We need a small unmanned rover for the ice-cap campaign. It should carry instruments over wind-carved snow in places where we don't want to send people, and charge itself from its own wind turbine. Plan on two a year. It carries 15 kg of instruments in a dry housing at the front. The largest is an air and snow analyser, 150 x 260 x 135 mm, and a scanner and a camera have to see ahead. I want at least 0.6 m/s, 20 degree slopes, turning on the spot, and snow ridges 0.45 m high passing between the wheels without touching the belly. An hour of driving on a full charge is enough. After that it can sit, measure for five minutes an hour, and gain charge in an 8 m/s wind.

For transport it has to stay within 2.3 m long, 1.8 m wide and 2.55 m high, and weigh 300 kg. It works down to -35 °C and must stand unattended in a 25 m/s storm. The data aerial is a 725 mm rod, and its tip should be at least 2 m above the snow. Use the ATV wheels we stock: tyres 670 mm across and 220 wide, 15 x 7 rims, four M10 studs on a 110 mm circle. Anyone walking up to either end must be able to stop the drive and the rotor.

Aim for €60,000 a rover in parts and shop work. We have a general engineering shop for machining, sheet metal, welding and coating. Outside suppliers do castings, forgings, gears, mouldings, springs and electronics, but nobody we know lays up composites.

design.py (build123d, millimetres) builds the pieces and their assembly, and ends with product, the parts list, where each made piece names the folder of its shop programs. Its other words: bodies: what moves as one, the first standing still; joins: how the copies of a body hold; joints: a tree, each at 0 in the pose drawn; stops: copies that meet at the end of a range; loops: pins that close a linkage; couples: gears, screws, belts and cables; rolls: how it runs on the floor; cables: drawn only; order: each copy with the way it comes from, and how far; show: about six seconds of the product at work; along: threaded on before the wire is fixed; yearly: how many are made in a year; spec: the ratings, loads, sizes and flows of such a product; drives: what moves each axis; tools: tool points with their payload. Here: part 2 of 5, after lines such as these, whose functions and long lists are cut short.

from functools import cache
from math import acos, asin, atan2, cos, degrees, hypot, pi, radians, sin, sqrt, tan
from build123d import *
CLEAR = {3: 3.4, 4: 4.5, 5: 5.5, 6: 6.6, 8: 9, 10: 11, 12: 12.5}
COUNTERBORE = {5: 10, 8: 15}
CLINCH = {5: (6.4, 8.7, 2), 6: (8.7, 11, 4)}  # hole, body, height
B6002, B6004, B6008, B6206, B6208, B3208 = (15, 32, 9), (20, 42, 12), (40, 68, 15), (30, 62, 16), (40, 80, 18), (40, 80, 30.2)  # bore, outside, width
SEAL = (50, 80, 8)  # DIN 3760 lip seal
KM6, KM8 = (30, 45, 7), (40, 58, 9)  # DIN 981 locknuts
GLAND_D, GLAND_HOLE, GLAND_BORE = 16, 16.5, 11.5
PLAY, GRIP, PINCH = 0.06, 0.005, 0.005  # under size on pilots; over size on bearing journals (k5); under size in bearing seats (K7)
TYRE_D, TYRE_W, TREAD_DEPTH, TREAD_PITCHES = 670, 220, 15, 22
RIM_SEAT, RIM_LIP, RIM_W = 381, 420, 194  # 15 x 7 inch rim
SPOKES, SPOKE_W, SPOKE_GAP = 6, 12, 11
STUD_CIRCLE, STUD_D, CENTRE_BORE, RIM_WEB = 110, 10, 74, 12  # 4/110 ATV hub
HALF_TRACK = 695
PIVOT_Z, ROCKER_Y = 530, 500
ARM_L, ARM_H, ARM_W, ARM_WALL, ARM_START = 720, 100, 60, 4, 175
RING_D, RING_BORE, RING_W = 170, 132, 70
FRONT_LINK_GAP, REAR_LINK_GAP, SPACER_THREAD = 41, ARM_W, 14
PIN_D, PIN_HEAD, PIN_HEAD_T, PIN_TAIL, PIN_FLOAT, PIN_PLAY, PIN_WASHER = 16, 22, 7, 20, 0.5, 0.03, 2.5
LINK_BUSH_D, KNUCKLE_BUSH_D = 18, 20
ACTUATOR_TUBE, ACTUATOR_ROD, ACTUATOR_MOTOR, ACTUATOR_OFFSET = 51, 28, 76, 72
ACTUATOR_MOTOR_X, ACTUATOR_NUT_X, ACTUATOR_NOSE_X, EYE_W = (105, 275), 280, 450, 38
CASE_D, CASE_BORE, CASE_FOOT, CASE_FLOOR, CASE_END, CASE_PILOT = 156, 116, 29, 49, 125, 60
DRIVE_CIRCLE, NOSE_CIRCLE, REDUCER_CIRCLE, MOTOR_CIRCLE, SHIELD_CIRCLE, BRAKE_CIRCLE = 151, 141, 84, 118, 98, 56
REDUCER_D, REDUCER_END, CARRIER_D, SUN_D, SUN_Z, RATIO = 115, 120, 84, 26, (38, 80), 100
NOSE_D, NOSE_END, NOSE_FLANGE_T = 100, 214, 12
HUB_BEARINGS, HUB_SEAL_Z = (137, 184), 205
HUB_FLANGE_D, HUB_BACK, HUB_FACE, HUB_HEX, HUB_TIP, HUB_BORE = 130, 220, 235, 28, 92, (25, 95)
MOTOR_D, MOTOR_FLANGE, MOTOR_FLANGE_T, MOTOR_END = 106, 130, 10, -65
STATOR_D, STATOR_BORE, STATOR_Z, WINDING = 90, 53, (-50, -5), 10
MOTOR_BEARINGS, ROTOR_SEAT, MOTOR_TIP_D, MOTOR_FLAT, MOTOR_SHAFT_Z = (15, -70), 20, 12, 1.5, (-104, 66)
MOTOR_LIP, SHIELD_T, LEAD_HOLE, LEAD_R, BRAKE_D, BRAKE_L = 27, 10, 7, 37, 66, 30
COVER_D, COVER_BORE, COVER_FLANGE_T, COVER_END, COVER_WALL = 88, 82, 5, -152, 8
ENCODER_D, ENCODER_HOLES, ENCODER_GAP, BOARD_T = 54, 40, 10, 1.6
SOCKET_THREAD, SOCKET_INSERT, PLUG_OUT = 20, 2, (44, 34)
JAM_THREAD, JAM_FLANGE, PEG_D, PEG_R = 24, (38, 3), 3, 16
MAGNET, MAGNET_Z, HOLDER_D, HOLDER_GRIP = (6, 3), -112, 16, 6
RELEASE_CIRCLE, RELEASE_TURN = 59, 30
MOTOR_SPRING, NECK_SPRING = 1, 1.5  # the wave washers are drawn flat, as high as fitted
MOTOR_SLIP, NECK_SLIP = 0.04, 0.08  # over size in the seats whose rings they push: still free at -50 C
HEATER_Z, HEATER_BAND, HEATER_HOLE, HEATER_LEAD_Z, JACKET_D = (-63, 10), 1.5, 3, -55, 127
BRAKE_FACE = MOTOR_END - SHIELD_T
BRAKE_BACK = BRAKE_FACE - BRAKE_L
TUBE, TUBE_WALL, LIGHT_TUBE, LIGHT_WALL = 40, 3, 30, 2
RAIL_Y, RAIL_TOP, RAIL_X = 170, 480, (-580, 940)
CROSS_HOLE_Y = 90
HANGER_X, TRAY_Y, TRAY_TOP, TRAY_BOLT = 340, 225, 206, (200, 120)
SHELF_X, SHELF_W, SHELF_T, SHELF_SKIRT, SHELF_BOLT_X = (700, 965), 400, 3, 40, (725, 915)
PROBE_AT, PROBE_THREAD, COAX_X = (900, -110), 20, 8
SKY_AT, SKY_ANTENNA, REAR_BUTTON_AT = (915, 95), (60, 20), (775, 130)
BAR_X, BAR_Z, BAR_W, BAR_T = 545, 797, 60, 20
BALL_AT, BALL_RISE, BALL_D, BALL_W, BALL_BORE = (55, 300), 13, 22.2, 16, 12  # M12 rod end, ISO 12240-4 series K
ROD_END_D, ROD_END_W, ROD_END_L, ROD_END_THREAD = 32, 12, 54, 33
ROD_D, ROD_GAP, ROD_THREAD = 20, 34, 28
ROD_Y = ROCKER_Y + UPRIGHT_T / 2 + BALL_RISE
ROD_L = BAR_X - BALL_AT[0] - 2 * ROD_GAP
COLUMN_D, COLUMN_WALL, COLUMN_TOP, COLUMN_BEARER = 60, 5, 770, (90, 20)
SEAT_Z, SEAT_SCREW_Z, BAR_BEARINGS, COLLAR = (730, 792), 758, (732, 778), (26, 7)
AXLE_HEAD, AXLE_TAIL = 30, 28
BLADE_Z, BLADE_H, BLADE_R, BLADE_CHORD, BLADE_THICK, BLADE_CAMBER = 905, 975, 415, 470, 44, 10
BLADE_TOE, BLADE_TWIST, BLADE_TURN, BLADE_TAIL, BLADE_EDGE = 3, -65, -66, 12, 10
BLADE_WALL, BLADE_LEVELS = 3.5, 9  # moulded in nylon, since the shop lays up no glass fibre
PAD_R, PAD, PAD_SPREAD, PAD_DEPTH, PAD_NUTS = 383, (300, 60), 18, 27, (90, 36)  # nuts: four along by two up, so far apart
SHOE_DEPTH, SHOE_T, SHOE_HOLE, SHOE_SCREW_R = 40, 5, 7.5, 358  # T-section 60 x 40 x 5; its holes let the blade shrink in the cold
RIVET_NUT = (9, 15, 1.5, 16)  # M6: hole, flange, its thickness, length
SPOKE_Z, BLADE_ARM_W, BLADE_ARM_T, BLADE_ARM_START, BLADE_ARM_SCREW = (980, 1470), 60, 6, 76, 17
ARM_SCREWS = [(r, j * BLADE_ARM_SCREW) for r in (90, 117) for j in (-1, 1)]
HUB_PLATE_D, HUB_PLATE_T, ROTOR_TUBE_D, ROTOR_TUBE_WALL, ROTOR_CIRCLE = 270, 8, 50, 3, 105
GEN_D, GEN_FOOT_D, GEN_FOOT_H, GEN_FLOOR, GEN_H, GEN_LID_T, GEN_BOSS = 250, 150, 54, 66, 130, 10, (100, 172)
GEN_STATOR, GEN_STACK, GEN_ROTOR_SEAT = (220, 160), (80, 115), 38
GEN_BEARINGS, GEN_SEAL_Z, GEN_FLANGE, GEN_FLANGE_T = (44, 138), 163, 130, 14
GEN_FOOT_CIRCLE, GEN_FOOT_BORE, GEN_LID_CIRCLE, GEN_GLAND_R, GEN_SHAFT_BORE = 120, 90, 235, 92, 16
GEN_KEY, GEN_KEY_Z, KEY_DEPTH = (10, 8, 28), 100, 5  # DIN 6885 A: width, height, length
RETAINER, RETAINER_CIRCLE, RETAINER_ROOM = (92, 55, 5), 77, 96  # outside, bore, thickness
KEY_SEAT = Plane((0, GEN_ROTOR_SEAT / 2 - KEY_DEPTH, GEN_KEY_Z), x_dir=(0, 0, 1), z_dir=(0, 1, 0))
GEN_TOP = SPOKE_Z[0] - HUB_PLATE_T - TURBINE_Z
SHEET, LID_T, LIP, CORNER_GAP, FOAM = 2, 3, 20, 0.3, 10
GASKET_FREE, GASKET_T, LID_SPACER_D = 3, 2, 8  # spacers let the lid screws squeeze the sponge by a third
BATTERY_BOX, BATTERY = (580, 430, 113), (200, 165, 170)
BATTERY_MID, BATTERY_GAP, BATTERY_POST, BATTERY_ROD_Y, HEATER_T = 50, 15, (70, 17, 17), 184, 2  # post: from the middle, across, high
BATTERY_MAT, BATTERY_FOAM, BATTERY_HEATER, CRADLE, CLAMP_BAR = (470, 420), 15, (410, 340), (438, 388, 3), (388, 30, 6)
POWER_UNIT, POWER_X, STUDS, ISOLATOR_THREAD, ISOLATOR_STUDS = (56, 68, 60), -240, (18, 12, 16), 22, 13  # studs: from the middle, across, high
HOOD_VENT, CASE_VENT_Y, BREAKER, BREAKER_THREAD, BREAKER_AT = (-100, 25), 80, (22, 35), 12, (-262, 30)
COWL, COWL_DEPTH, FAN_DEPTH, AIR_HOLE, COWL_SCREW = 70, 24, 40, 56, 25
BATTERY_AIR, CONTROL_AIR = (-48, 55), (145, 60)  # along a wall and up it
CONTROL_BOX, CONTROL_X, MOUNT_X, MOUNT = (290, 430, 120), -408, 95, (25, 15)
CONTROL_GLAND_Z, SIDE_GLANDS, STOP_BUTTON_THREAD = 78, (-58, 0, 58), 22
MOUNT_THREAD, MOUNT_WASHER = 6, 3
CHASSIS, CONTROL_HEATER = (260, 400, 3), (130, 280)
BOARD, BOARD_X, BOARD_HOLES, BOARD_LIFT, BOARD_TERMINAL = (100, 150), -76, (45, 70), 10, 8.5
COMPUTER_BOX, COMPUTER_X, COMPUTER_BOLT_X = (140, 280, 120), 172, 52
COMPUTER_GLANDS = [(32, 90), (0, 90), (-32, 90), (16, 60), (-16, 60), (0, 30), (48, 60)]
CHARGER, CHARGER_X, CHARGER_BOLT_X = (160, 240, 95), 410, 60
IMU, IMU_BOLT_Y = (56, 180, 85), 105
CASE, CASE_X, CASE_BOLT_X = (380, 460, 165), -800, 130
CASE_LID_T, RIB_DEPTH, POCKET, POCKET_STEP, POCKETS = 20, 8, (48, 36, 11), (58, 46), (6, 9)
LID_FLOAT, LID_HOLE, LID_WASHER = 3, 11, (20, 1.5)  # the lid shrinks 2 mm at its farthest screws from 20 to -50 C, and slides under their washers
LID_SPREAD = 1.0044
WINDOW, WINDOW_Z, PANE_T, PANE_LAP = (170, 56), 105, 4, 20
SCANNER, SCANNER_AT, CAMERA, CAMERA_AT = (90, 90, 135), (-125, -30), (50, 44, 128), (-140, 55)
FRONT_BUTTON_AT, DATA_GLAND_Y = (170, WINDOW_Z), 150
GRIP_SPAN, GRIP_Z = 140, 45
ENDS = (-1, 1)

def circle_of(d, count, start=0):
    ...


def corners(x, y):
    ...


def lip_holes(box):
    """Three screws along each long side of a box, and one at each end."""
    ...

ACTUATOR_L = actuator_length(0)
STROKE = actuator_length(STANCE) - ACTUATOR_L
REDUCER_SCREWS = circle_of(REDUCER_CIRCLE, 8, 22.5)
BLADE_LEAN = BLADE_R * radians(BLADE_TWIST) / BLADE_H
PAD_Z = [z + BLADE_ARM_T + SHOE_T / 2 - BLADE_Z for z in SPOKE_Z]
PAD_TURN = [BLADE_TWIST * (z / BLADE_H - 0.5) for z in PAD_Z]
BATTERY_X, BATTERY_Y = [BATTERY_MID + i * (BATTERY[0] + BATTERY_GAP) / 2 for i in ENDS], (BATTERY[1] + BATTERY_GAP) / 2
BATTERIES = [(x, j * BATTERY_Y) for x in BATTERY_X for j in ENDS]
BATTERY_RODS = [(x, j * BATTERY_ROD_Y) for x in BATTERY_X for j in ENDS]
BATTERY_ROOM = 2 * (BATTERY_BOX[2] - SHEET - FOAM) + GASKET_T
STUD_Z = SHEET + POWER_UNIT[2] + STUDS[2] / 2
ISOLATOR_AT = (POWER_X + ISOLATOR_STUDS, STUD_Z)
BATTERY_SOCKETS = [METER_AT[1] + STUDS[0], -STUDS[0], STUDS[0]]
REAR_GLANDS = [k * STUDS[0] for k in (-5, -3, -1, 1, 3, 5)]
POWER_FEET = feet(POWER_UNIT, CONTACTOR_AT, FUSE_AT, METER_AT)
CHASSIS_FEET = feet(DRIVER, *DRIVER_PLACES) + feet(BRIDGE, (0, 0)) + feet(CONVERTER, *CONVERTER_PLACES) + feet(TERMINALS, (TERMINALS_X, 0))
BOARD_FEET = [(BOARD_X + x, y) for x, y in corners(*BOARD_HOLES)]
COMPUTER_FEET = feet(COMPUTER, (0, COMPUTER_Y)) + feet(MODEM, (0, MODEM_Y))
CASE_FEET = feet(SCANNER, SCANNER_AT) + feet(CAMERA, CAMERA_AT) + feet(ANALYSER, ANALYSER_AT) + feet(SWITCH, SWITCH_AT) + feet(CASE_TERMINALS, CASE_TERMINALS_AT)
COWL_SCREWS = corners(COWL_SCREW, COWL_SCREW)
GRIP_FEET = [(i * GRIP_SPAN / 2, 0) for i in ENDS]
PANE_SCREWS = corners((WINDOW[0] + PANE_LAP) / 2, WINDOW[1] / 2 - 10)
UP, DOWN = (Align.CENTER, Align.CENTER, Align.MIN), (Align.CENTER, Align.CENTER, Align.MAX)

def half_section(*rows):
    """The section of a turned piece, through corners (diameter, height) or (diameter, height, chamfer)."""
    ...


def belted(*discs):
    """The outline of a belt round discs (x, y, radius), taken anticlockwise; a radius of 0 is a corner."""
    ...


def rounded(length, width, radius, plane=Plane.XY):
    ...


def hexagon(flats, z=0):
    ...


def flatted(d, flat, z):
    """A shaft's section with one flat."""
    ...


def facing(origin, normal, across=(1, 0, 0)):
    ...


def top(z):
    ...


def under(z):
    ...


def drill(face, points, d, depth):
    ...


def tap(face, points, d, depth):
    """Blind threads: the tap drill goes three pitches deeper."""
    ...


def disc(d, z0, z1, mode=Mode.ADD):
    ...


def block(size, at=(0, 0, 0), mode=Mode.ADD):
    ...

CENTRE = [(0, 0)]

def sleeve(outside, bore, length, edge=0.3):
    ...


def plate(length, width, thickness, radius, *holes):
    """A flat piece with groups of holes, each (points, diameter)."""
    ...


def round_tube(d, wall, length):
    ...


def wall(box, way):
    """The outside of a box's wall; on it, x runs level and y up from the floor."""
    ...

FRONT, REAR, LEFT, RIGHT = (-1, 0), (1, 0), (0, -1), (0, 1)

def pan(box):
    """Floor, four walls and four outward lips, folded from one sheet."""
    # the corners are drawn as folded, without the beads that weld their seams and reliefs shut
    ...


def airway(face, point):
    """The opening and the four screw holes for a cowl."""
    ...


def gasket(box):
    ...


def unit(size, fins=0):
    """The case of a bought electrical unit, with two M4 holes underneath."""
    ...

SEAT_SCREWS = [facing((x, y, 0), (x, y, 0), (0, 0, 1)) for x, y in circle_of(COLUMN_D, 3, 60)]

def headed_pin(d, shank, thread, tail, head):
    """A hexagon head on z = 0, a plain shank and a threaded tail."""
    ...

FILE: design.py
def make_actuator_case():
    """Along z from its rear eye, whose pin lies along x."""
    with BuildPart() as case:
        Cylinder(18, ARM_W - 1, rotation=(0, 90, 0))
        block((34, 30, 45))
        extrude(belted((0, 0, 34), (0, -ACTUATOR_OFFSET, 42)).moved(Pos(0, 0, 45)), 60)
        revolve(half_section((0, 105), (ACTUATOR_TUBE, 105), (ACTUATOR_TUBE, ACTUATOR_NOSE_X - 22), (56, ACTUATOR_NOSE_X - 22), (56, ACTUATOR_NOSE_X, 4), (0, ACTUATOR_NOSE_X)), Axis.Z)
        with Locations((0, -ACTUATOR_OFFSET, ACTUATOR_MOTOR_X[0])):
            Cylinder(ACTUATOR_MOTOR / 2, ACTUATOR_MOTOR_X[1] - ACTUATOR_MOTOR_X[0], align=UP)
        disc(ACTUATOR_ROD + 0.1, ACTUATOR_NUT_X, ACTUATOR_NOSE_X, Mode.SUBTRACT)
        disc(38.1, ACTUATOR_NUT_X, ACTUATOR_NUT_X + 30 + STROKE, Mode.SUBTRACT)
        Cylinder(PIN_D / 2 + 0.02, ARM_W, rotation=(0, 90, 0), mode=Mode.SUBTRACT)
    return case.part


def make_actuator_rod():
    with BuildPart() as rod:
        disc(38, ACTUATOR_NUT_X, ACTUATOR_NUT_X + 30)
        disc(ACTUATOR_ROD, ACTUATOR_NUT_X, ACTUATOR_L)
        with Locations((0, 0, ACTUATOR_L)):
            Cylinder(16, EYE_W, rotation=(0, 90, 0))
            Cylinder(LINK_BUSH_D / 2, FRONT_LINK_GAP, rotation=(0, 90, 0), mode=Mode.SUBTRACT)
    return rod.part


# ================================================================ balance linkage
def make_balance_bar():
    with BuildPart() as bar:
        extrude(belted((-ROD_Y, 0, BAR_W / 2), (ROD_Y, 0, BAR_W / 2)), BAR_T)
        drill(top(BAR_T), CENTRE, B6004[0], BAR_T)
        drill(top(BAR_T), [(-ROD_Y, 0), (ROD_Y, 0)], CLEAR[12], BAR_T)
    return bar.part


def make_bar_seat():
    """Its shoulder lies on the column, at z = 0."""
    seat, width = B6004[1] - PINCH, B6004[2]
    low, high, lower, upper = [z - COLUMN_TOP for z in (*SEAT_Z, *BAR_BEARINGS)]
    spigot = COLUMN_D - 2 * COLUMN_WALL - 0.3
    with BuildPart() as piece:
        revolve(half_section((seat, low, 0.5), (spigot, low, 1), (spigot, 0), (COLUMN_D, 0), (COLUMN_D, high, 1), (seat, high, 0.5), (seat, upper), (seat - 6, upper),
                             (seat - 6, lower + width), (seat, lower + width)), Axis.Z)
        for face in SEAT_SCREWS:
            drill(face, [(SEAT_SCREW_Z - COLUMN_TOP, 0)], 5, 14)  # tapped M5
    return piece.part


AXLE_GRIP = BAR_Z + BAR_T - BAR_BEARINGS[0] + 2


def make_bar_axle():
    return headed_pin(B6004[0] - 0.01, AXLE_GRIP, 16, AXLE_TAIL, AXLE_HEAD)


def make_bar_collar():
    return sleeve(COLLAR[0], B6004[0] + 0.1, COLLAR[1])


def make_bar_spacer():
    return sleeve(COLLAR[0], B6004[0] + 0.1, BAR_BEARINGS[1] - BAR_BEARINGS[0] - B6004[2])


def make_balance_rod():
    with BuildPart() as rod:
        revolve(half_section((0, 0), (ROD_D, 0, 0.8), (ROD_D, ROD_L, 0.8), (0, ROD_L)), Axis.Z)
        tap(top(ROD_L), CENTRE, 12, ROD_THREAD)
        tap(under(0), CENTRE, 12, ROD_THREAD)
    return rod.part


def make_ball_spacer():
    return sleeve(16, BALL_BORE + 0.2, BALL_RISE - BALL_W / 2)


def make_rod_end():
    """Its shank runs along x."""
    with BuildPart() as eye:
        Cylinder(ROD_END_D / 2, ROD_END_W)
        with Locations(Plane.YZ):
            Cylinder(6, ROD_END_L, align=UP)
        Sphere(BALL_D / 2 + 0.05, mode=Mode.SUBTRACT)
    return eye.part


def make_rod_end_ball():
    with BuildPart() as ball:
        Sphere(BALL_D / 2)
        Box(BALL_D, BALL_D, BALL_W, mode=Mode.INTERSECT)
        Cylinder(BALL_BORE / 2 + 0.02, BALL_W, mode=Mode.SUBTRACT)
    return ball.part


# ================================================================ hub drive: z runs outward along the wheel's axis
def make_gear_case():
    face, pilot = RING_W / 2, RING_BORE - PLAY
    with BuildPart() as case:
        revolve(half_section((CASE_PILOT, CASE_FOOT, 0.5), (pilot, CASE_FOOT, 1), (pilot, face), (RING_D, face, 0.5), (RING_D, face + 25, 1), (CASE_D, face + 25), (CASE_D, CASE_END, 0.5),
                             (CASE_BORE, CASE_END, 1), (CASE_BORE, CASE_FLOOR), (CASE_PILOT, CASE_FLOOR, 0.5)), Axis.Z)
        tap(under(face), circle_of(DRIVE_CIRCLE, 6, 30), 8, 17)
        tap(top(CASE_END), circle_of(NOSE_CIRCLE, 6), 6, 15)
        tap(under(CASE_FOOT), circle_of(MOTOR_CIRCLE, 4), 5, 12)
        drill(under(CASE_FOOT), REDUCER_SCREWS, CLEAR[8], CASE_FLOOR - CASE_FOOT)
        drill(under(CASE_FOOT), REDUCER_SCREWS, COUNTERBORE[8], 9)
    return case.part


def make_hub_nose():
    seat, width = B6208[1] - PINCH, B6208[2]
    inner, outer = HUB_BEARINGS
    with BuildPart() as nose:
        revolve(half_section((seat, CASE_END - 4, 1), (CASE_BORE - PLAY, CASE_END - 4, 1), (CASE_BORE - PLAY, CASE_END), (CASE_D, CASE_END, 0.5), (CASE_D, CASE_END + NOSE_FLANGE_T, 1),
                             (NOSE_D, CASE_END + NOSE_FLANGE_T, 4), (NOSE_D, NOSE_END, 1.5), (seat, NOSE_END, 1), (seat, outer), (seat - 8, outer), (seat - 8, inner + width), (seat, inner + width)), Axis.Z)
        drill(top(CASE_END + NOSE_FLANGE_T), circle_of(NOSE_CIRCLE, 6), CLEAR[6], NOSE_FLANGE_T)
    return nose.part


HUB_THREAD = (HUB_BEARINGS[0] - KM8[2] - 3, HUB_BEARINGS[0] + 2)
HEX_END = HUB_THREAD[0] - 3


def make_hub_shaft():
    d, shoulder, neck = B6208[0], HUB_BEARINGS[1] + B6208[2], 34
    with BuildPart() as shaft:
        revolve(half_section((0, HEX_END), (neck, HEX_END), (neck, HUB_THREAD[0]), (d, HUB_THREAD[0], 1.2), (d, HUB_THREAD[1]), (d + GRIP, HUB_THREAD[1]), (d + GRIP, shoulder), (SEAL[0], shoulder, 1),
                             (SEAL[0], HUB_BACK, 3), (HUB_FLANGE_D, HUB_BACK, 1), (HUB_FLANGE_D, HUB_FACE, 1), (CENTRE_BORE - 0.1, HUB_FACE), (CENTRE_BORE - 0.1, HUB_FACE + 8, 1), (0, HUB_FACE + 8)), Axis.Z)
        extrude(hexagon(HUB_HEX - PLAY, HUB_TIP), HEX_END - HUB_TIP)
        drill(top(HUB_FACE), circle_of(STUD_CIRCLE, 4, 45), STUD_D, HUB_FACE - HUB_BACK)  # tapped M10
        drill(top(HUB_FACE + 8), CENTRE, *HUB_BORE)
    return shaft.part


def make_hub_spacer():
    return sleeve(48, B6208[0] + 0.2, HUB_BEARINGS[1] - HUB_BEARINGS[0] - B6208[2], 0.5)


def make_motor_housing():
    seat, width = B6002[1] - PINCH, B6002[2]
    front, back = MOTOR_BEARINGS[0], CASE_FOOT - MOTOR_FLANGE_T
    with BuildPart() as housing:
        revolve(half_section((STATOR_D, MOTOR_END, 1), (MOTOR_D, MOTOR_END, 0.5), (MOTOR_D, back), (MOTOR_FLANGE, back, 0.5), (MOTOR_FLANGE, CASE_FOOT, 0.5), (CASE_PILOT - PLAY, CASE_FOOT),
                             (CASE_PILOT - PLAY, CASE_FOOT + 4, 0.8), (MOTOR_LIP, CASE_FOOT + 4), (MOTOR_LIP, front + width), (seat, front + width), (seat, front, 0.5), (STATOR_D - 4, front),
                             (STATOR_D - 4, STATOR_Z[1]), (STATOR_D, STATOR_Z[1])), Axis.Z)
        drill(top(CASE_FOOT), circle_of(MOTOR_CIRCLE, 4), CLEAR[5], MOTOR_FLANGE_T)
        tap(under(MOTOR_END), circle_of(SHIELD_CIRCLE, 4, 45), 4, 12)
        drill(facing((0, MOTOR_D / 2, HEATER_LEAD_Z), (0, 1, 0)), CENTRE, HEATER_HOLE, MOTOR_D - STATOR_D)
    return housing.part


def make_end_shield():
    seat, width = B6002[1] + MOTOR_SLIP, B6002[2]
    rear = MOTOR_BEARINGS[1]
    with BuildPart() as shield:
        revolve(half_section((MOTOR_LIP, BRAKE_FACE), (MOTOR_D, BRAKE_FACE, 0.5), (MOTOR_D, MOTOR_END, 0.5), (STATOR_D - PLAY, MOTOR_END), (STATOR_D - PLAY, rear + width - 1, 0.8),
                             (seat, rear + width - 1, 0.5), (seat, rear - MOTOR_SPRING), (MOTOR_LIP, rear - MOTOR_SPRING)), Axis.Z)
        drill(under(BRAKE_FACE), circle_of(SHIELD_CIRCLE, 4, 45), CLEAR[4], SHIELD_T)
        drill(under(BRAKE_FACE), circle_of(BRAKE_CIRCLE, 3, 180), 4, 2 * SHIELD_T)  # tapped M4
        drill(under(BRAKE_FACE), [(LEAD_R, 0), (0, -LEAD_R)], LEAD_HOLE, 2 * SHIELD_T)
    return shield.part


MOTOR_FLATS = ((MOTOR_SHAFT_Z[0], BRAKE_FACE), (SUN_Z[0], MOTOR_SHAFT_Z[1]))


def make_motor_shaft():
    """Flats drive the brake and the sun gear."""
    d, _, width = B6002
    (low, high), (front, rear), tip = MOTOR_SHAFT_Z, MOTOR_BEARINGS, MOTOR_TIP_D - 0.03
    with BuildPart() as shaft:
        revolve(half_section((0, low), (tip, low, 0.5), (tip, rear - 1), (d + GRIP, rear - 1, 0.5), (d + GRIP, rear + width), (ROTOR_SEAT + 0.04, rear + width, 0.5), (ROTOR_SEAT + 0.04, STATOR_Z[1]),
                             (24, STATOR_Z[1]), (24, front - 8), (19, front - 5), (19, front), (d + GRIP, front), (d + GRIP, front + width + 1, 0.5), (tip, front + width + 1), (tip, high, 0.5), (0, high)), Axis.Z)
        for z0, z1 in MOTOR_FLATS:
            block((MOTOR_TIP_D, MOTOR_TIP_D, z1 - z0), (0, MOTOR_TIP_D - MOTOR_FLAT, z0), Mode.SUBTRACT)
    return shaft.part


def make_magnet_holder():
    """Of aluminium, on the shaft's inboard end: it keeps the encoder's magnet 5 mm from all steel."""
    end, bore, pocket = MOTOR_SHAFT_Z[0], MOTOR_TIP_D, MAGNET[0] + 0.1
    with BuildPart() as holder:
        revolve(half_section((pocket, MAGNET_Z), (HOLDER_D, MAGNET_Z, 0.5), (HOLDER_D, end + HOLDER_GRIP, 0.5), (bore, end + HOLDER_GRIP, 0.3), (bore, end), (0, end), (0, MAGNET_Z + MAGNET[1]),
                             (pocket, MAGNET_Z + MAGNET[1])), Axis.Z)
    return holder.part


RELEASE_SCREWS = circle_of(RELEASE_CIRCLE, 2, RELEASE_TURN)


def make_motor_cover():
    """The socket stands in it from inside, clocked by its peg. Through two plugged holes a key reaches the brake's release screws."""
    back, floor, hole = BRAKE_FACE - COVER_FLANGE_T, COVER_END + COVER_WALL, JAM_THREAD + 0.25
    with BuildPart() as cover:
        revolve(half_section((hole, COVER_END), (COVER_D, COVER_END, 2), (COVER_D, back), (MOTOR_D, back, 0.8), (MOTOR_D, BRAKE_FACE, 0.5), (COVER_BORE, BRAKE_FACE, 0.5), (COVER_BORE, floor), (hole, floor)), Axis.Z)
        drill(top(BRAKE_FACE), circle_of(SHIELD_CIRCLE, 4, 45), CLEAR[4], COVER_FLANGE_T)
        drill(top(floor), [(-PEG_R, 0)], PEG_D + 0.2, COVER_WALL)
        drill(top(floor), RELEASE_SCREWS, 6, COVER_WALL)  # tapped M6
    return cover.part


ENCODER_SCREWS = circle_of(ENCODER_HOLES, 2, 90)


def make_encoder_board():
    with BuildPart() as board:
        disc(ENCODER_D, 0, BOARD_T)
        drill(top(BOARD_T), ENCODER_SCREWS, 3.2, BOARD_T)
    return board.part


def wound_stator(outside, bore, z0, z1):
    with BuildPart() as stator:
        revolve(half_section((bore + 4, z0 - WINDING, 3), (outside - 14, z0 - WINDING, 3), (outside - 14, z0), (outside, z0, 0.5), (outside, z1, 0.5), (outside - 14, z1), (outside - 14, z1 + WINDING, 3),
                             (bore + 4, z1 + WINDING, 3), (bore + 4, z1), (bore, z1), (bore, z0), (bore + 4, z0)), Axis.Z)
    return stator.part


def make_motor_stator():
    return wound_stator(STATOR_D - PLAY, STATOR_BORE, *STATOR_Z)


def make_motor_rotor():
    with BuildPart() as rotor:
        disc(STATOR_BORE - 1.2, *STATOR_Z)
        disc(ROTOR_SEAT, *STATOR_Z, Mode.SUBTRACT)
    return rotor.part


def make_reducer_case():
    with BuildPart() as case:
        revolve(half_section((SUN_D + 0.2, CASE_FLOOR - 8), (CASE_PILOT - PLAY, CASE_FLOOR - 8, 1), (CASE_PILOT - PLAY, CASE_FLOOR), (REDUCER_D, CASE_FLOOR, 1), (REDUCER_D, REDUCER_END, 1),
                             (60.2, REDUCER_END), (60.2, REDUCER_END - 8), (CARRIER_D + 0.2, REDUCER_END - 8), (CARRIER_D + 0.2, 70), (SUN_D + 0.2, 70)), Axis.Z)
        drill(under(CASE_FLOOR), REDUCER_SCREWS, 8, 17)
    return case.part


def make_reducer_carrier():
    with BuildPart() as carrier:
        revolve(half_section((SUN_D + 0.2, 70.2), (CARRIER_D, 70.2), (CARRIER_D, REDUCER_END - 8.2), (60, REDUCER_END - 8.2), (60, REDUCER_END), (0, REDUCER_END), (0, SUN_Z[1] + 0.2), (SUN_D + 0.2, SUN_Z[1] + 0.2)), Axis.Z)
        extrude(hexagon(HUB_HEX, HUB_TIP - 2), REDUCER_END - HUB_TIP + 2, mode=Mode.SUBTRACT)
    return carrier.part


def make_reducer_sun():
    with BuildPart() as sun:
        disc(SUN_D, *SUN_Z)
        extrude(flatted(MOTOR_TIP_D, MOTOR_FLAT - 0.03, SUN_Z[0]), MOTOR_SHAFT_Z[1] + 2 - SUN_Z[0], mode=Mode.SUBTRACT)
    return sun.part


def make_brake_body():
    with BuildPart() as body:
        disc(BRAKE_D, BRAKE_BACK, BRAKE_FACE)
        disc(24, BRAKE_BACK, BRAKE_FACE, Mode.SUBTRACT)
        disc(47, BRAKE_FACE - 9.2, BRAKE_FACE - 2.8, Mode.SUBTRACT)
        drill(top(BRAKE_FACE), circle_of(BRAKE_CIRCLE, 3, 180), CLEAR[4], BRAKE_L)
        drill(under(BRAKE_BACK), ENCODER_SCREWS, 3, 11)
        with Locations(*[(x, y, BRAKE_BACK) for x, y in RELEASE_SCREWS]):  # the heads of its release screws
            Cylinder(3.4, 4, align=DOWN)
    return body.part


def make_brake_disc():
    with BuildPart() as rotor:
        disc(46, BRAKE_FACE - 9, BRAKE_FACE - 3)
        disc(23, BRAKE_FACE - 18, BRAKE_FACE - 2)
        extrude(flatted(MOTOR_TIP_D, MOTOR_FLAT - 0.03, BRAKE_BACK), BRAKE_L, mode=Mode.SUBTRACT)
    return rotor.part


def make_socket():
    """Circular connector on an M20 x 1.5 stub; it stands on z = 0."""
    with BuildPart() as socket:
        extrude(hexagon(25), 4)
        disc(SOCKET_THREAD, -COVER_WALL, 4)
        disc(23, 4, 18)
        disc(14, -COVER_WALL, -SOCKET_INSERT, Mode.SUBTRACT)  # the leads end on the back of its insert
    return socket.part


def make_hub_socket():
    """Goes through its panel from behind, ready wired, and is held by a jam nut on z = 0."""
    flange, back = JAM_FLANGE[0], -COVER_WALL - JAM_FLANGE[1]
    with BuildPart() as socket:
        revolve(half_section((14, back), (flange, back), (flange, -COVER_WALL), (JAM_THREAD, -COVER_WALL), (JAM_THREAD, 5.5), (23, 5.5), (23, 18), (0, 18), (0, -SOCKET_INSERT), (14, -SOCKET_INSERT)), Axis.Z)
        with Locations((-PEG_R, 0, -COVER_WALL)):
            Cylinder(PEG_D / 2, 5, align=UP)
    return socket.part


def make_plug():
    with BuildPart() as plug:
        revolve(half_section((23, 6), (28, 6, 1), (28, 22), (25, 22), (25, PLUG_OUT[1] + 12, 4), (0, PLUG_OUT[1] + 12), (0, 18), (23, 18)), Axis.Z)
        with Locations(facing((0, 0, PLUG_OUT[1]), (1, 0, 0), (0, 1, 0))):
            Cylinder(10, PLUG_OUT[0], align=UP)
    return plug.part


def make_hub_heater():
    return sleeve(MOTOR_D + 2 * HEATER_BAND, MOTOR_D + 0.1, HEATER_Z[1] - HEATER_Z[0])


def make_hub_jacket():
    return sleeve(JACKET_D, MOTOR_D + 2 * HEATER_BAND + 0.1, HEATER_Z[1] - BRAKE_FACE, 1)


# ================================================================ wheel: z = 0 is its middle plane
RIM_FACE = HUB_FACE - HALF_TRACK + ROCKER_Y


def make_rim():
    edge, seat = RIM_W / 2, RIM_SEAT
    with BuildPart() as rim:
        revolve(half_section((seat - 10, -edge), (RIM_LIP, -edge, 2), (RIM_LIP, 7 - edge), (seat, 7 - edge), (seat, 30 - edge), (seat - 8, 34 - edge), (seat - 8, 0), (seat - 36, 14), (seat - 36, 48), (seat, 66),
                             (seat, edge - 7), (RIM_LIP, edge - 7), (RIM_LIP, edge, 2), (seat + 10, edge), (seat - 8, edge - 8), (seat - 8, 68), (seat - 44, 50), (seat - 44, 12), (seat - 16, -2), (seat - 16, 32 - edge)), Axis.Z)
        revolve(half_section((0, RIM_FACE), (146, RIM_FACE), (146, RIM_FACE + 20), (96, edge - 8), (0, edge - 8)), Axis.Z)
        with BuildSketch(top(edge - 30)) as spokes:
            with PolarLocations(0, SPOKES):
                half = SPOKE_GAP / 2 + SPOKE_W
                Polygon((0, -half), (150, -half), (182, -half - 9), (192, -half - 22), (197, 0), (192, half + 22), (182, half + 9), (150, half), (0, half), align=None)
            with PolarLocations(122, SPOKES):
                SlotOverall(128, SPOKE_GAP, mode=Mode.SUBTRACT)
        with BuildPart(mode=Mode.PRIVATE) as star:
            extrude(spokes.sketch, 29)
            revolve(half_section((0, 0), (seat - 4, 0), (seat - 4, edge - 6), (RIM_LIP - 4, edge - 6), (RIM_LIP - 4, edge), (0, edge)), Axis.Z, mode=Mode.INTERSECT)
        add(star.part)
        drill(top(edge), CENTRE, CENTRE_BORE, edge)
        drill(top(edge), circle_of(STUD_CIRCLE, 4, 45), CLEAR[10], edge)
        drill(top(edge), circle_of(STUD_CIRCLE, 4, 45), 27, edge - RIM_FACE - RIM_WEB)
    return rim.part


def make_centre_cap():
    edge = RIM_W / 2
    with BuildPart() as cap:
        revolve(half_section((CENTRE_BORE - 5, edge - 25), (CENTRE_BORE, edge - 25, 1), (CENTRE_BORE, edge + 2, 3), (0, edge + 4), (0, edge + 1), (CENTRE_BORE - 5, edge - 3)), Axis.Z)
    return cap.part


def make_tyre():
    bead, half, d = RIM_W / 2 - 7, TYRE_W / 2, TYRE_D
    floor = d - 2 * TREAD_DEPTH
    outside = [(RIM_SEAT, bead), (RIM_LIP + 2, bead), (RIM_LIP + 30, half - 10), (530, half - 3), (floor - 55, half - 8), (floor - 20, half - 28), (floor - 4, 40)]
    inside = [(floor - 20, 38), (floor - 34, half - 33), (floor - 64, half - 15), (530, half - 10), (RIM_LIP + 34, half - 17), (RIM_LIP, bead - 12), (RIM_SEAT, bead - 14)]
    centre_knob = [(floor - 10, 6), (d, 6), (d - 3, 44), (floor - 10, 44)]
    shoulder_lug = [(floor - 16, 54), (d - 5, 54), (d - 18, half - 20), (d - 60, half - 1), (d - 110, half), (d - 124, half - 7), (floor - 58, half - 12), (floor - 27, half - 30)]
    step = 360 / TREAD_PITCHES
    with BuildPart() as tyre:
        revolve(half_section(*outside, (floor, 0), *[(u, -v) for u, v in outside[::-1]], *[(u, -v) for u, v in inside[::-1]], (floor - 16, 0), *inside), Axis.Z)
        knobs = []
        for way in ENDS:
            for rows, lead, share in ((centre_knob, 0, 0.62), (shoulder_lug, 0.4, 0.56)):
                knob = revolve(half_section(*[(u, way * v) for u, v in rows]), Axis.Z, share * step, mode=Mode.PRIVATE)
                knobs += [knob.rotate(Axis.Z, (k + lead + way / 4) * step) for k in range(TREAD_PITCHES)]
        add(knobs)
    return tyre.part


# ================================================================ turbine
RETAINER_Z, RETAINER_SCREWS = GEN_BEARINGS[0] + B6206[2], circle_of(RETAINER_CIRCLE, 4)


def make_generator_housing():
    seat = B6206[1] - PINCH
    with BuildPart() as housing:
        revolve(half_section((GEN_FOOT_BORE, 0, 1), (GEN_FOOT_D, 0, 1), (GEN_FOOT_D, GEN_FOOT_H, 3), (GEN_D, GEN_FOOT_H, 5), (GEN_D, GEN_H, 0.5), (GEN_STATOR[0], GEN_H, 1), (GEN_STATOR[0], GEN_STACK[0]),
                             (GEN_STATOR[0] - 8, GEN_STACK[0]), (GEN_STATOR[0] - 8, GEN_FLOOR), (RETAINER_ROOM, GEN_FLOOR, 1), (RETAINER_ROOM, RETAINER_Z), (seat, RETAINER_Z, 0.8), (seat, GEN_BEARINGS[0]),
                             (seat - 8, GEN_BEARINGS[0]), (seat - 8, GEN_BEARINGS[0] - 6), (GEN_FOOT_BORE, GEN_BEARINGS[0] - 6)), Axis.Z)
        tap(under(0), circle_of(GEN_FOOT_CIRCLE, 4, 45), 10, 23)
        tap(top(GEN_H), circle_of(GEN_LID_CIRCLE, 6), 6, 18)
        tap(top(RETAINER_Z), RETAINER_SCREWS, 5, 13)
        drill(under(GEN_FOOT_H), [(GEN_GLAND_R, 0)], GLAND_D, GEN_FLOOR - GEN_FOOT_H)  # tapped M16 x 1.5
    return housing.part


def make_bearing_retainer():
    """Holds the foot bearing down on its shoulder, so that it locates the shaft both ways; the neck bearing floats."""
    outside, bore, thickness = RETAINER
    with BuildPart() as retainer:
        disc(outside, 0, thickness)
        drill(top(thickness), CENTRE, bore, thickness)
        drill(top(thickness), RETAINER_SCREWS, CLEAR[5], thickness)
    return retainer.part


def make_generator_cover():
    seat, width = B6208[1] - PINCH, B6208[2]
    lip, pilot, slip = GEN_BEARINGS[1] + width + NECK_SPRING, GEN_STATOR[0] - PLAY, B6208[1] + NECK_SLIP
    with BuildPart() as cover:
        revolve(half_section((slip, GEN_H, 1), (pilot - 10, GEN_H), (pilot - 10, GEN_H - 4), (pilot, GEN_H - 4, 1), (pilot, GEN_H), (GEN_D, GEN_H, 0.5), (GEN_D, GEN_H + GEN_LID_T, 2),
                             (GEN_BOSS[0], GEN_H + GEN_LID_T, 8), (*GEN_BOSS, 2), (seat, GEN_BOSS[1], 1), (seat, GEN_SEAL_Z), (seat - 8, GEN_SEAL_Z), (seat - 8, lip), (slip, lip)), Axis.Z)
        drill(top(GEN_H + GEN_LID_T), circle_of(GEN_LID_CIRCLE, 6), CLEAR[6], GEN_LID_T)
    return cover.part


GEN_THREAD = (GEN_BEARINGS[0] - KM6[2] - 3, GEN_BEARINGS[0] + 2)


def make_generator_shaft():
    (lower, upper), seat, back = GEN_BEARINGS, GEN_ROTOR_SEAT - 0.04, GEN_TOP - GEN_FLANGE_T
    pilot, foot, neck = ROTOR_TUBE_D - 2 * ROTOR_TUBE_WALL - 0.3, B6206[0] + GRIP, B6208[0] + GRIP
    with BuildPart() as shaft:
        revolve(half_section((GEN_SHAFT_BORE, GEN_THREAD[0]), (KM6[0], GEN_THREAD[0], 1.2), (KM6[0], GEN_THREAD[1]), (foot, GEN_THREAD[1]), (foot, lower + B6206[2]), (seat, lower + B6206[2], 0.5),
                             (seat, upper), (neck, upper, 0.3), (neck, upper + B6208[2]), (SEAL[0], upper + B6208[2], 1), (SEAL[0], back, 3), (GEN_FLANGE, back, 1), (GEN_FLANGE, GEN_TOP, 1),
                             (pilot, GEN_TOP), (pilot, GEN_TOP + 6, 1), (GEN_SHAFT_BORE, GEN_TOP + 6)), Axis.Z)  # foot threaded M30 x 1.5
        drill(top(GEN_TOP), circle_of(ROTOR_CIRCLE, 6, 30), 8, GEN_FLANGE_T)  # tapped M8
        with BuildSketch(KEY_SEAT):
            SlotOverall(GEN_KEY[2], GEN_KEY[0])
        extrude(amount=GEN_KEY[1], mode=Mode.SUBTRACT)
    return shaft.part


def make_generator_key():
    with BuildPart() as key:
        with BuildSketch():
            SlotOverall(GEN_KEY[2], GEN_KEY[0])
        extrude(amount=GEN_KEY[1])
    return key.part


def make_generator_stator():
    return wound_stator(GEN_STATOR[0] - PLAY, GEN_STATOR[1], *GEN_STACK)


def make_generator_rotor():
    (z0, z1), d = GEN_STACK, GEN_STATOR[1] - 2
    with BuildPart() as rotor:
        revolve(half_section((GEN_ROTOR_SEAT, z0, 0.5), (56, z0), (56, z0 + 14), (d - 24, z0 + 14), (d - 24, z0), (d, z0), (d, z1), (d - 24, z1), (d - 24, z1 - 13), (51, z1 - 13),
                             (51, GEN_BEARINGS[1]), (GEN_ROTOR_SEAT, GEN_BEARINGS[1])), Axis.Z)
        block((GEN_KEY[0] + 0.02, GEN_KEY[1] + 0.3, GEN_BEARINGS[1] - z0), (0, KEY_SEAT.origin.Y + (GEN_KEY[1] + 0.3) / 2, z0), Mode.SUBTRACT)
    return rotor.part


def make_rotor_tube():
    return round_tube(ROTOR_TUBE_D, ROTOR_TUBE_WALL, SPOKE_Z[1] - SPOKE_Z[0])


HUB_PLATE_SCREWS = [tuple(Vector(p).rotate(Axis.Z, a))[:2] for a in (0, 120, 240) for p in ARM_SCREWS]


def make_lower_hub_plate():
    with BuildPart() as piece:
        disc(HUB_PLATE_D, 0, HUB_PLATE_T)
        drill(top(HUB_PLATE_T), CENTRE, ROTOR_TUBE_D + 0.3, HUB_PLATE_T)
        drill(top(HUB_PLATE_T), circle_of(ROTOR_CIRCLE, 6, 30), CLEAR[8], HUB_PLATE_T)
        drill(top(HUB_PLATE_T), HUB_PLATE_SCREWS, CLEAR[6], HUB_PLATE_T)
    return piece.part


def make_upper_hub_plate():
    with BuildPart() as piece:
        with BuildSketch() as star:
            with PolarLocations(HUB_PLATE_D / 4, 3):
                Rectangle(HUB_PLATE_D / 2, BLADE_ARM_W)
            fillet(star.vertices().group_by(SortBy.DISTANCE)[0], 60)
            fillet(star.vertices().group_by(SortBy.DISTANCE)[-1], 8)
        extrude(amount=HUB_PLATE_T)
        drill(top(HUB_PLATE_T), HUB_PLATE_SCREWS, CLEAR[6], HUB_PLATE_T)
    return piece.part


SHOE_SCREWS = [(SHOE_SCREW_R, j * BLADE_ARM_SCREW) for j in ENDS]

SHOE_R = PAD_R - RIVET_NUT[2]
PAD_HOLES = [(i * PAD_NUTS[0] / 2, j * PAD_NUTS[1] / 2) for i in (-3, -1, 1, 3) for j in ENDS]
SHOE_SECTION = [(j * u, v) for j in ENDS for u, v in ((PAD[1] / 2, 0), (PAD[1] / 2, SHOE_T), (SHOE_T / 2, SHOE_T), (SHOE_T / 2, SHOE_DEPTH))[::-j]]


def make_blade_arm():
    """A flat strip that the blade pulls along its length."""
    end = SHOE_R - SHOE_T - 2
    with BuildPart() as arm:
        extrude(rounded(end - BLADE_ARM_START, BLADE_ARM_W, 3, Plane(origin=((end + BLADE_ARM_START) / 2, 0))), BLADE_ARM_T)
        drill(top(BLADE_ARM_T), ARM_SCREWS, CLEAR[6], BLADE_ARM_T)
        drill(top(BLADE_ARM_T), SHOE_SCREWS, CLEAR[8], BLADE_ARM_T)
    return arm.part


def make_blade_shoe():
    """Its flange, on z = 0, spreads the arm's pull along the blade's chord; its web lies on the arm."""
    with BuildPart() as shoe:
        with BuildSketch(Plane.YZ):
            Polygon(*SHOE_SECTION, align=None)
        extrude(amount=PAD[0] / 2, both=True)
        drill(top(SHOE_T), PAD_HOLES, SHOE_HOLE, SHOE_T)
        drill(Plane.XZ.offset(SHOE_T / 2), [(y, SHOE_R - r) for r, y in SHOE_SCREWS], CLEAR[8], SHOE_T)
    return shoe.part


def aerofoil(z, inset=0):
    """Points round the blade at this height, from its tail over the nose and back: a four-digit NACA section, swollen by the radius of the blade's edges."""
    def outside(turn):
        s = (1 - cos(turn)) / 2
        half = 5 * BLADE_THICK * (0.2969 * sqrt(s) - 0.126 * s - 0.3516 * s**2 + 0.2843 * s**3 - 0.1036 * s**4) + (BLADE_TAIL - BLADE_EDGE) * s
        y = s * (BLADE_CHORD - BLADE_TAIL - BLADE_EDGE) - BLADE_CHORD / 2 + BLADE_EDGE
        return Vector(BLADE_R + 4 * BLADE_CAMBER * s * (1 - s) + (half if turn > 0 else -half) - y * tan(radians(BLADE_TOE)), y, z)

    points = []
    for k in range(-12, 13):
        turn = 2 * asin(abs(k / 12) ** 1.15) * (1 if k > 0 else -1)
        along = (outside(min(turn + 0.02, pi)) - outside(max(turn - 0.02, -pi))).normalized()
        points.append((outside(turn) + Vector(-along.Y, along.X) * (inset * hypot(1, BLADE_LEAN * along.X) - BLADE_EDGE)).rotate(Axis.Z, BLADE_TWIST * (z / BLADE_H - 0.5)))
    return points


def blade_section(z, inset=0):
    points = aerofoil(z, inset)
    back = (points[0] + points[-1] - points[1] - points[-2]).normalized() * (BLADE_TAIL - inset * hypot(1, BLADE_LEAN))
    return Face(Wire([Edge.make_spline(points, parameters=list(range(len(points)))), Edge.make_three_point_arc(points[-1], (points[0] + points[-1]) / 2 + back, points[0])]))


def blade_skin(inset=0):
    """The blade's outside, or the room inside its wall, with the two pads for the shoes."""
    with BuildPart() as skin:
        loft([blade_section(BLADE_EDGE + k * (BLADE_H - 2 * BLADE_EDGE) / (BLADE_LEVELS - 1), inset) for k in range(BLADE_LEVELS)])
        r, less = BLADE_EDGE - inset, 2 * inset * tan(atan2(PAD_DEPTH, PAD_SPREAD) / 2)
        for z, way in ((BLADE_EDGE, -1), (BLADE_H - BLADE_EDGE, 1)):
            loft([blade_section(z + way * r * sin(radians(a)), BLADE_EDGE - r * cos(radians(a))) for a in (0, 30, 60, 90)], ruled=True)  # the rounded ends
        for z, turn in zip(PAD_Z, PAD_TURN):
            face = Plane(Rot(0, 0, turn) * facing((PAD_R + inset, 0, z), (1, 0, 0), (0, 1, 0)).location)
            loft([rounded(PAD[0] + 2 * grow - less, PAD[1] + 2 * grow - less, 10 + grow - less / 2, face.offset(depth)).face() for grow, depth in ((0, 0), (PAD_SPREAD, PAD_DEPTH))])
    return skin.part


PAD_FACES = [Plane(Rot(0, 0, turn) * facing((PAD_R, 0, z), (-1, 0, 0), (0, 1, 0)).location) for z, turn in zip(PAD_Z, PAD_TURN)]


def make_blade():
    with BuildPart() as blade:
        add(blade_skin())
        add(blade_skin(BLADE_WALL), mode=Mode.SUBTRACT)
        for face in PAD_FACES:
            drill(face, PAD_HOLES, RIVET_NUT[0], 3 * BLADE_WALL)
    return blade.part


# ================================================================ battery box
BATTERY_SOCKET_HOLES = [(-y, STUD_Z) for y in BATTERY_SOCKETS]


def make_battery_pan():
    with BuildPart() as piece:
        pan(BATTERY_BOX)
        drill(top(BATTERY_BOX[2]), lip_holes(BATTERY_BOX), CLINCH[5][0], SHEET)
        drill(top(SHEET), BATTERY_RODS + corners(*TRAY_BOLT), CLINCH[6][0], SHEET)
        drill(top(SHEET), POWER_FEET, CLEAR[4], SHEET)
        drill(wall(BATTERY_BOX, FRONT), BATTERY_SOCKET_HOLES, SOCKET_THREAD + 0.5, SHEET)
        drill(wall(BATTERY_BOX, RIGHT), [(-ISOLATOR_AT[0], ISOLATOR_AT[1])], ISOLATOR_THREAD + 0.5, SHEET)
        drill(wall(BATTERY_BOX, RIGHT), [(-BREAKER_AT[0], BREAKER_AT[1])], BREAKER_THREAD + 0.5, SHEET)
        airway(wall(BATTERY_BOX, REAR), BATTERY_AIR)
    return piece.part


def make_battery_hood():
    with BuildPart() as piece:
        pan(BATTERY_BOX)
        drill(top(BATTERY_BOX[2]), lip_holes(BATTERY_BOX), CLEAR[5], SHEET)
        drill(wall(BATTERY_BOX, FRONT), [HOOD_VENT], GLAND_HOLE, SHEET)
        airway(wall(BATTERY_BOX, REAR), BATTERY_AIR)  # the batteries' gas leaves here, and air comes in low in the pan
    return piece.part


def make_battery_gasket():
    return gasket(BATTERY_BOX)


def make_battery_mat():
    holes = [(x - BATTERY_MID, y) for x, y in BATTERY_RODS + corners(*TRAY_BOLT) if x > BATTERY_MID - BATTERY_MAT[0] / 2]
    return plate(*BATTERY_MAT, FOAM, 3, (holes, 16))


def make_battery_side_foam():
    return plate(BATTERY_MAT[0], BATTERY_ROOM, BATTERY_FOAM, 2)


def make_battery_end_foam():
    with BuildPart() as foam:
        extrude(rounded(BATTERY_MAT[1] - 2 * BATTERY_FOAM, BATTERY_ROOM, 2), BATTERY_FOAM)
        for way in ENDS:
            block((14, 64, BATTERY_FOAM), (way * BATTERY_Y, BATTERY_ROOM / 2, 0), Mode.SUBTRACT)  # slits for the cables
        block((14, 20, BATTERY_FOAM), (0, -BATTERY_ROOM / 2, 0), Mode.SUBTRACT)  # and for the heater's lead
    return foam.part


def make_battery_rear_foam():
    u, v = BATTERY_AIR[0], BATTERY_BOX[2] + GASKET_T / 2 - BATTERY_AIR[1]
    return plate(BATTERY_MAT[1] - 2 * BATTERY_FOAM, BATTERY_ROOM, BATTERY_FOAM, 2, ([(i * u, i * v) for i in ENDS], AIR_HOLE))


def make_battery_cradle():
    """The feet of the four batteries stand in its windows."""
    with BuildPart() as cradle:
        extrude(rounded(*CRADLE[:2], 6), CRADLE[2])
        for x, y in BATTERIES:
            extrude(rounded(BATTERY[0] - 0.4, BATTERY[1] - 0.4, 12, Plane(origin=(x - BATTERY_MID, y))), CRADLE[2], mode=Mode.SUBTRACT)
        drill(top(CRADLE[2]), [(x - BATTERY_MID, y) for x, y in BATTERY_RODS], CLEAR[6], CRADLE[2])
    return cradle.part


def make_battery_clamp():
    return plate(*CLAMP_BAR, 6, ([(-BATTERY_ROD_Y, 0), (BATTERY_ROD_Y, 0)], CLEAR[6]))


def make_battery():
    """Six spiral cells under one lid."""
    length, width, height = BATTERY
    with BuildPart() as battery:
        extrude(rounded(length - 1, width - 1, 12), 15)
        extrude(rounded(length - 1, width - 1, 12, top(height - 25)), 25)
        with GridLocations(62, 88, 3, 2):
            Cylinder(36, height, align=UP)
        block((length - 40, width - 50, height))
        with Locations((-BATTERY_POST[0], 0, height), (BATTERY_POST[0], 0, height)):
            Cylinder(BATTERY_POST[1] / 2, BATTERY_POST[2], align=UP)
    return battery.part


def make_heater_mat(length, width):
    return plate(length, width, HEATER_T, 8)


@cache
def make_power_unit():
    """A case with two studs for ring terminals."""
    with BuildPart() as piece:
        unit(POWER_UNIT)
        with Locations((0, -STUDS[0], POWER_UNIT[2]), (0, STUDS[0], POWER_UNIT[2])):
            Cylinder(STUDS[1] / 2, STUDS[2], align=UP)
    return piece.part


def make_house_breaker():
    """Through a panel at z = 0, its button outside."""
    d, length = BREAKER
    with BuildPart() as breaker:
        revolve(half_section((0, -SHEET - length), (d, -SHEET - length, 1), (d, -SHEET), (BREAKER_THREAD, -SHEET), (BREAKER_THREAD, 9), (8, 9), (8, 16, 1), (0, 16)), Axis.Z)
    return breaker.part


def cowl(depth, fan=False):
    """On a wall at z = 0, with y up. Its mouth faces down; the filter mat in it is left out."""
    with BuildPart() as piece:
        extrude(rounded(COWL, COWL, 5), depth)
        disc(AIR_HOLE, 0, depth - 2, Mode.SUBTRACT)
        block((COWL - 8, COWL / 2, depth - 4), (0, -COWL / 4, 2), Mode.SUBTRACT)
        with Locations(*COWL_SCREWS):
            Cylinder(4, 12, align=UP)
        if fan:
            disc(24, 0, depth)
        drill(under(0), COWL_SCREWS, 4, 10)
    return piece.part


def make_vent():
    """Its thread points to -z; air comes in under the cap."""
    with BuildPart() as vent:
        extrude(hexagon(19), 3.5)
        revolve(half_section((0, -8), (GLAND_D, -8), (GLAND_D, 0), (18, 0), (18, 10, 2), (0, 10)), Axis.Z)
        disc(8, -8, 7.5, Mode.SUBTRACT)
        block((20, 5, 3), (0, 0, 4.5), Mode.SUBTRACT)
    return vent.part


def make_isolator():
    """Through a panel at z = 0, key outside."""
    with BuildPart() as switch:
        disc(50, -SHEET - 42, -SHEET)
        disc(ISOLATOR_THREAD, -SHEET, 12)
        block((12, 17, 22), (0, 0, 12))
        with Locations((-ISOLATOR_STUDS, 0, -SHEET - 42), (ISOLATOR_STUDS, 0, -SHEET - 42)):
            Cylinder(5, 14, align=DOWN)
    return switch.part


# ================================================================ control box
MOUNTS = corners(MOUNT_X, RAIL_Y)
CONTROL_GLANDS = {FRONT: [0], REAR: REAR_GLANDS, LEFT: SIDE_GLANDS, RIGHT: SIDE_GLANDS}
CONTROL_MAT = (CONTROL_BOX[0] - 4 * SHEET, CONTROL_BOX[1] - 4 * SHEET)


def make_control_pan():
    with BuildPart() as piece:
        pan(CONTROL_BOX)
        drill(top(CONTROL_BOX[2]), lip_holes(CONTROL_BOX), CLINCH[5][0], SHEET)
        drill(top(SHEET), MOUNTS, CLEAR[6], SHEET)
        for way, places in CONTROL_GLANDS.items():
            drill(wall(CONTROL_BOX, way), [(u, CONTROL_GLAND_Z) for u in places], GLAND_HOLE, SHEET)
        for way in (FRONT, REAR):  # the fan blows in at the left front, and the air leaves at the right rear
            airway(wall(CONTROL_BOX, way), CONTROL_AIR)
    return piece.part


def make_control_lid():
    return plate(CONTROL_BOX[0] + 2 * LIP, CONTROL_BOX[1] + 2 * LIP, LID_T, 5, (lip_holes(CONTROL_BOX), CLEAR[5]))


def make_control_gasket():
    return gasket(CONTROL_BOX)


def make_control_mat():
    return plate(CONTROL_MAT[0] - 2 * FOAM, CONTROL_MAT[1] - 2 * FOAM, FOAM, 3, (MOUNTS, 36))


def control_foam(way):
    length, middle = CONTROL_MAT[0] if way[1] else CONTROL_MAT[1] - 2 * FOAM, CONTROL_BOX[2] / 2
    with BuildPart() as foam:
        extrude(rounded(length, CONTROL_BOX[2] - 4 * SHEET, 2), FOAM)
        drill(top(FOAM), [(u, CONTROL_GLAND_Z - middle) for u in CONTROL_GLANDS[way]], 30, FOAM)
        if way[0]:
            extrude(rounded(COWL - 8, COWL - 8, 4, Plane(origin=(CONTROL_AIR[0], CONTROL_AIR[1] - middle))), FOAM, mode=Mode.SUBTRACT)
    return foam.part


def make_control_side_foam():
    return control_foam(LEFT)


def make_control_front_foam():
    return control_foam(FRONT)


def make_control_rear_foam():
    return control_foam(REAR)


def make_chassis_plate():
    return plate(*CHASSIS, 6, (MOUNTS, CLEAR[6]), (CHASSIS_FEET, CLEAR[4]), (BOARD_FEET, 3))  # the last tapped M3


def make_management_board():
    return plate(*BOARD, BOARD_T, 2, (corners(*BOARD_HOLES), 3.2))


def make_rubber_mount():
    with BuildPart() as mount:
        disc(MOUNT[0], 0, MOUNT[1])
        drill(top(MOUNT[1]), CENTRE, 6, MOUNT_THREAD)
        drill(under(0), CENTRE, 6, MOUNT_THREAD)
    return mount.part


def finned_unit(size, fins):
    with BuildPart() as piece:
        unit(size, fins)
    return piece.part


def make_stop_button():
    """Through a panel at z = 0."""
    with BuildPart() as button:
        revolve(half_section((0, -42), (21, -42), (21, -14), (STOP_BUTTON_THREAD, -14), (STOP_BUTTON_THREAD, 0), (30, 0), (30, 10), (20, 10), (20, 16), (40, 16, 2), (40, 26, 5), (0, 27)), Axis.Z)
    return button.part


# ================================================================ computer box, charger and inertial unit
def make_computer_pan():
    with BuildPart() as piece:
        pan(COMPUTER_BOX)
        drill(top(COMPUTER_BOX[2]), lip_holes(COMPUTER_BOX), CLINCH[5][0], SHEET)
        drill(top(SHEET), corners(COMPUTER_BOLT_X, CROSS_HOLE_Y), CLINCH[6][0], SHEET)
        drill(top(SHEET), COMPUTER_FEET, CLEAR[4], SHEET)
        drill(wall(COMPUTER_BOX, RIGHT), COMPUTER_GLANDS, GLAND_HOLE, SHEET)
    return piece.part


def make_computer_lid():
    return plate(COMPUTER_BOX[0] + 2 * LIP, COMPUTER_BOX[1] + 2 * LIP, LID_T, 5, (lip_holes(COMPUTER_BOX), CLEAR[5]))


def make_computer_gasket():
    return gasket(COMPUTER_BOX)


def make_charger():
    length, width, height = CHARGER
    with BuildPart() as charger:
        extrude(rounded(length, width, 8), height)
        with Locations((0, 0, height - 18)), GridLocations(1, 20, 1, 11):
            Box(length, 13, 18, align=UP, mode=Mode.SUBTRACT)
        drill(under(0), corners(CHARGER_BOLT_X, CROSS_HOLE_Y), 6, 14)
    return charger.part


def make_inertial_unit():
    with BuildPart() as piece:
        extrude(rounded(IMU[0], 2 * IMU_BOLT_Y + 20, 6), 5)
        extrude(rounded(IMU[0], IMU[1], 10), IMU[2])
        drill(top(5), [(0, -IMU_BOLT_Y), (0, IMU_BOLT_Y)], CLEAR[4], 5)
    return piece.part


# ================================================================ instrument case
CASE_GLAND_Z = CONTROL_GLAND_Z + TUBE
CASE_VENTS = [(j * CASE_VENT_Y, CASE_GLAND_Z) for j in ENDS]
CASE_GLANDS = [(0, CASE_GLAND_Z), (DATA_GLAND_Y, CASE_GLAND_Z)]
GRIP_HOLES = [(u, GRIP_Z) for u, _ in GRIP_FEET]


def make_case_pan():
    front = wall(CASE, FRONT)
    with BuildPart() as piece:
        pan(CASE)
        drill(top(CASE[2]), lip_holes(CASE), CLINCH[5][0], SHEET)
        drill(top(SHEET), corners(CASE_BOLT_X, RAIL_Y), CLINCH[6][0], SHEET)
        drill(top(SHEET), CASE_FEET, CLEAR[4], SHEET)
        extrude(rounded(*WINDOW, 10, Plane(front.location * Pos(0, WINDOW_Z))), -SHEET, mode=Mode.SUBTRACT)
        drill(front, [(u, WINDOW_Z + v) for u, v in PANE_SCREWS], CLEAR[5], SHEET)
        drill(front, GRIP_HOLES, CLEAR[6], SHEET)
        drill(front, [FRONT_BUTTON_AT], STOP_BUTTON_THREAD + 0.5, SHEET)
        drill(wall(CASE, REAR), CASE_GLANDS + CASE_VENTS, GLAND_HOLE, SHEET)
    return piece.part


def make_case_gasket():
    return gasket(CASE)


def make_case_lid():
    with BuildPart() as lid:
        extrude(rounded(CASE[0] + 2 * (LIP + LID_FLOAT), CASE[1] + 2 * (LIP + LID_FLOAT), 15), CASE_LID_T)
        with BuildSketch(top(CASE_LID_T)):
            with GridLocations(*POCKET_STEP, *POCKETS):
                RectangleRounded(*POCKET)
        extrude(amount=-RIB_DEPTH, mode=Mode.SUBTRACT)
        drill(top(CASE_LID_T), [(LID_SPREAD * x, LID_SPREAD * y) for x, y in lip_holes(CASE)], LID_HOLE, CASE_LID_T)
    return lid.part


def make_window_pane():
    return plate(WINDOW[0] + 2 * PANE_LAP, WINDOW[1] + PANE_LAP, PANE_T, 8, (PANE_SCREWS, CLEAR[5]))


@cache
def make_grip():
    with BuildPart() as grip:
        with BuildLine(Plane.XZ) as bow:
            FilletPolyline((-GRIP_SPAN / 2, 0), (-GRIP_SPAN / 2, 36), (GRIP_SPAN / 2, 36), (GRIP_SPAN / 2, 0), radius=18)
        with BuildSketch(Plane(origin=(-GRIP_SPAN / 2, 0))):
            Circle(6)
        sweep(path=bow.wire())
        drill(under(0), GRIP_FEET, 6, 13)
    return grip.part


def make_laser_scanner():
    with BuildPart() as scanner:
        unit((*SCANNER[:2], SCANNER[2] - 55))
        revolve(half_section((0, SCANNER[2] - 55), (66, SCANNER[2] - 55), (80, SCANNER[2] - 8), (80, SCANNER[2], 3), (0, SCANNER[2])), Axis.Z)
    return scanner.part


def make_camera():
    with BuildPart() as camera:
        unit(CAMERA)
        with Locations(facing((0, 0, WINDOW_Z - SHEET), (-1, 0, 0), (0, 1, 0))):
            Cylinder(15, CAMERA[0] / 2 + 14, align=UP)
    return camera.part


def make_snow_probe():
    """Hangs from a panel at z = 0."""
    with BuildPart() as probe:
        revolve(half_section((0, -190), (44, -190, 2), (56, -150), (56, -70), (30, -55), (30, 0), (PROBE_THREAD, 0), (PROBE_THREAD, 12), (0, 12)), Axis.Z)
    return probe.part


def make_sky_antenna():
    """Stands on a panel at z = 0."""
    d, height = SKY_ANTENNA
    with BuildPart() as antenna:
        revolve(half_section((0, -12), (PROBE_THREAD, -12), (PROBE_THREAD, 0), (d, 0), (d, height, 10), (0, height)), Axis.Z)
    return antenna.part


# ================================================================ mast
MAST_Z = RAIL_TOP + SHELF_T
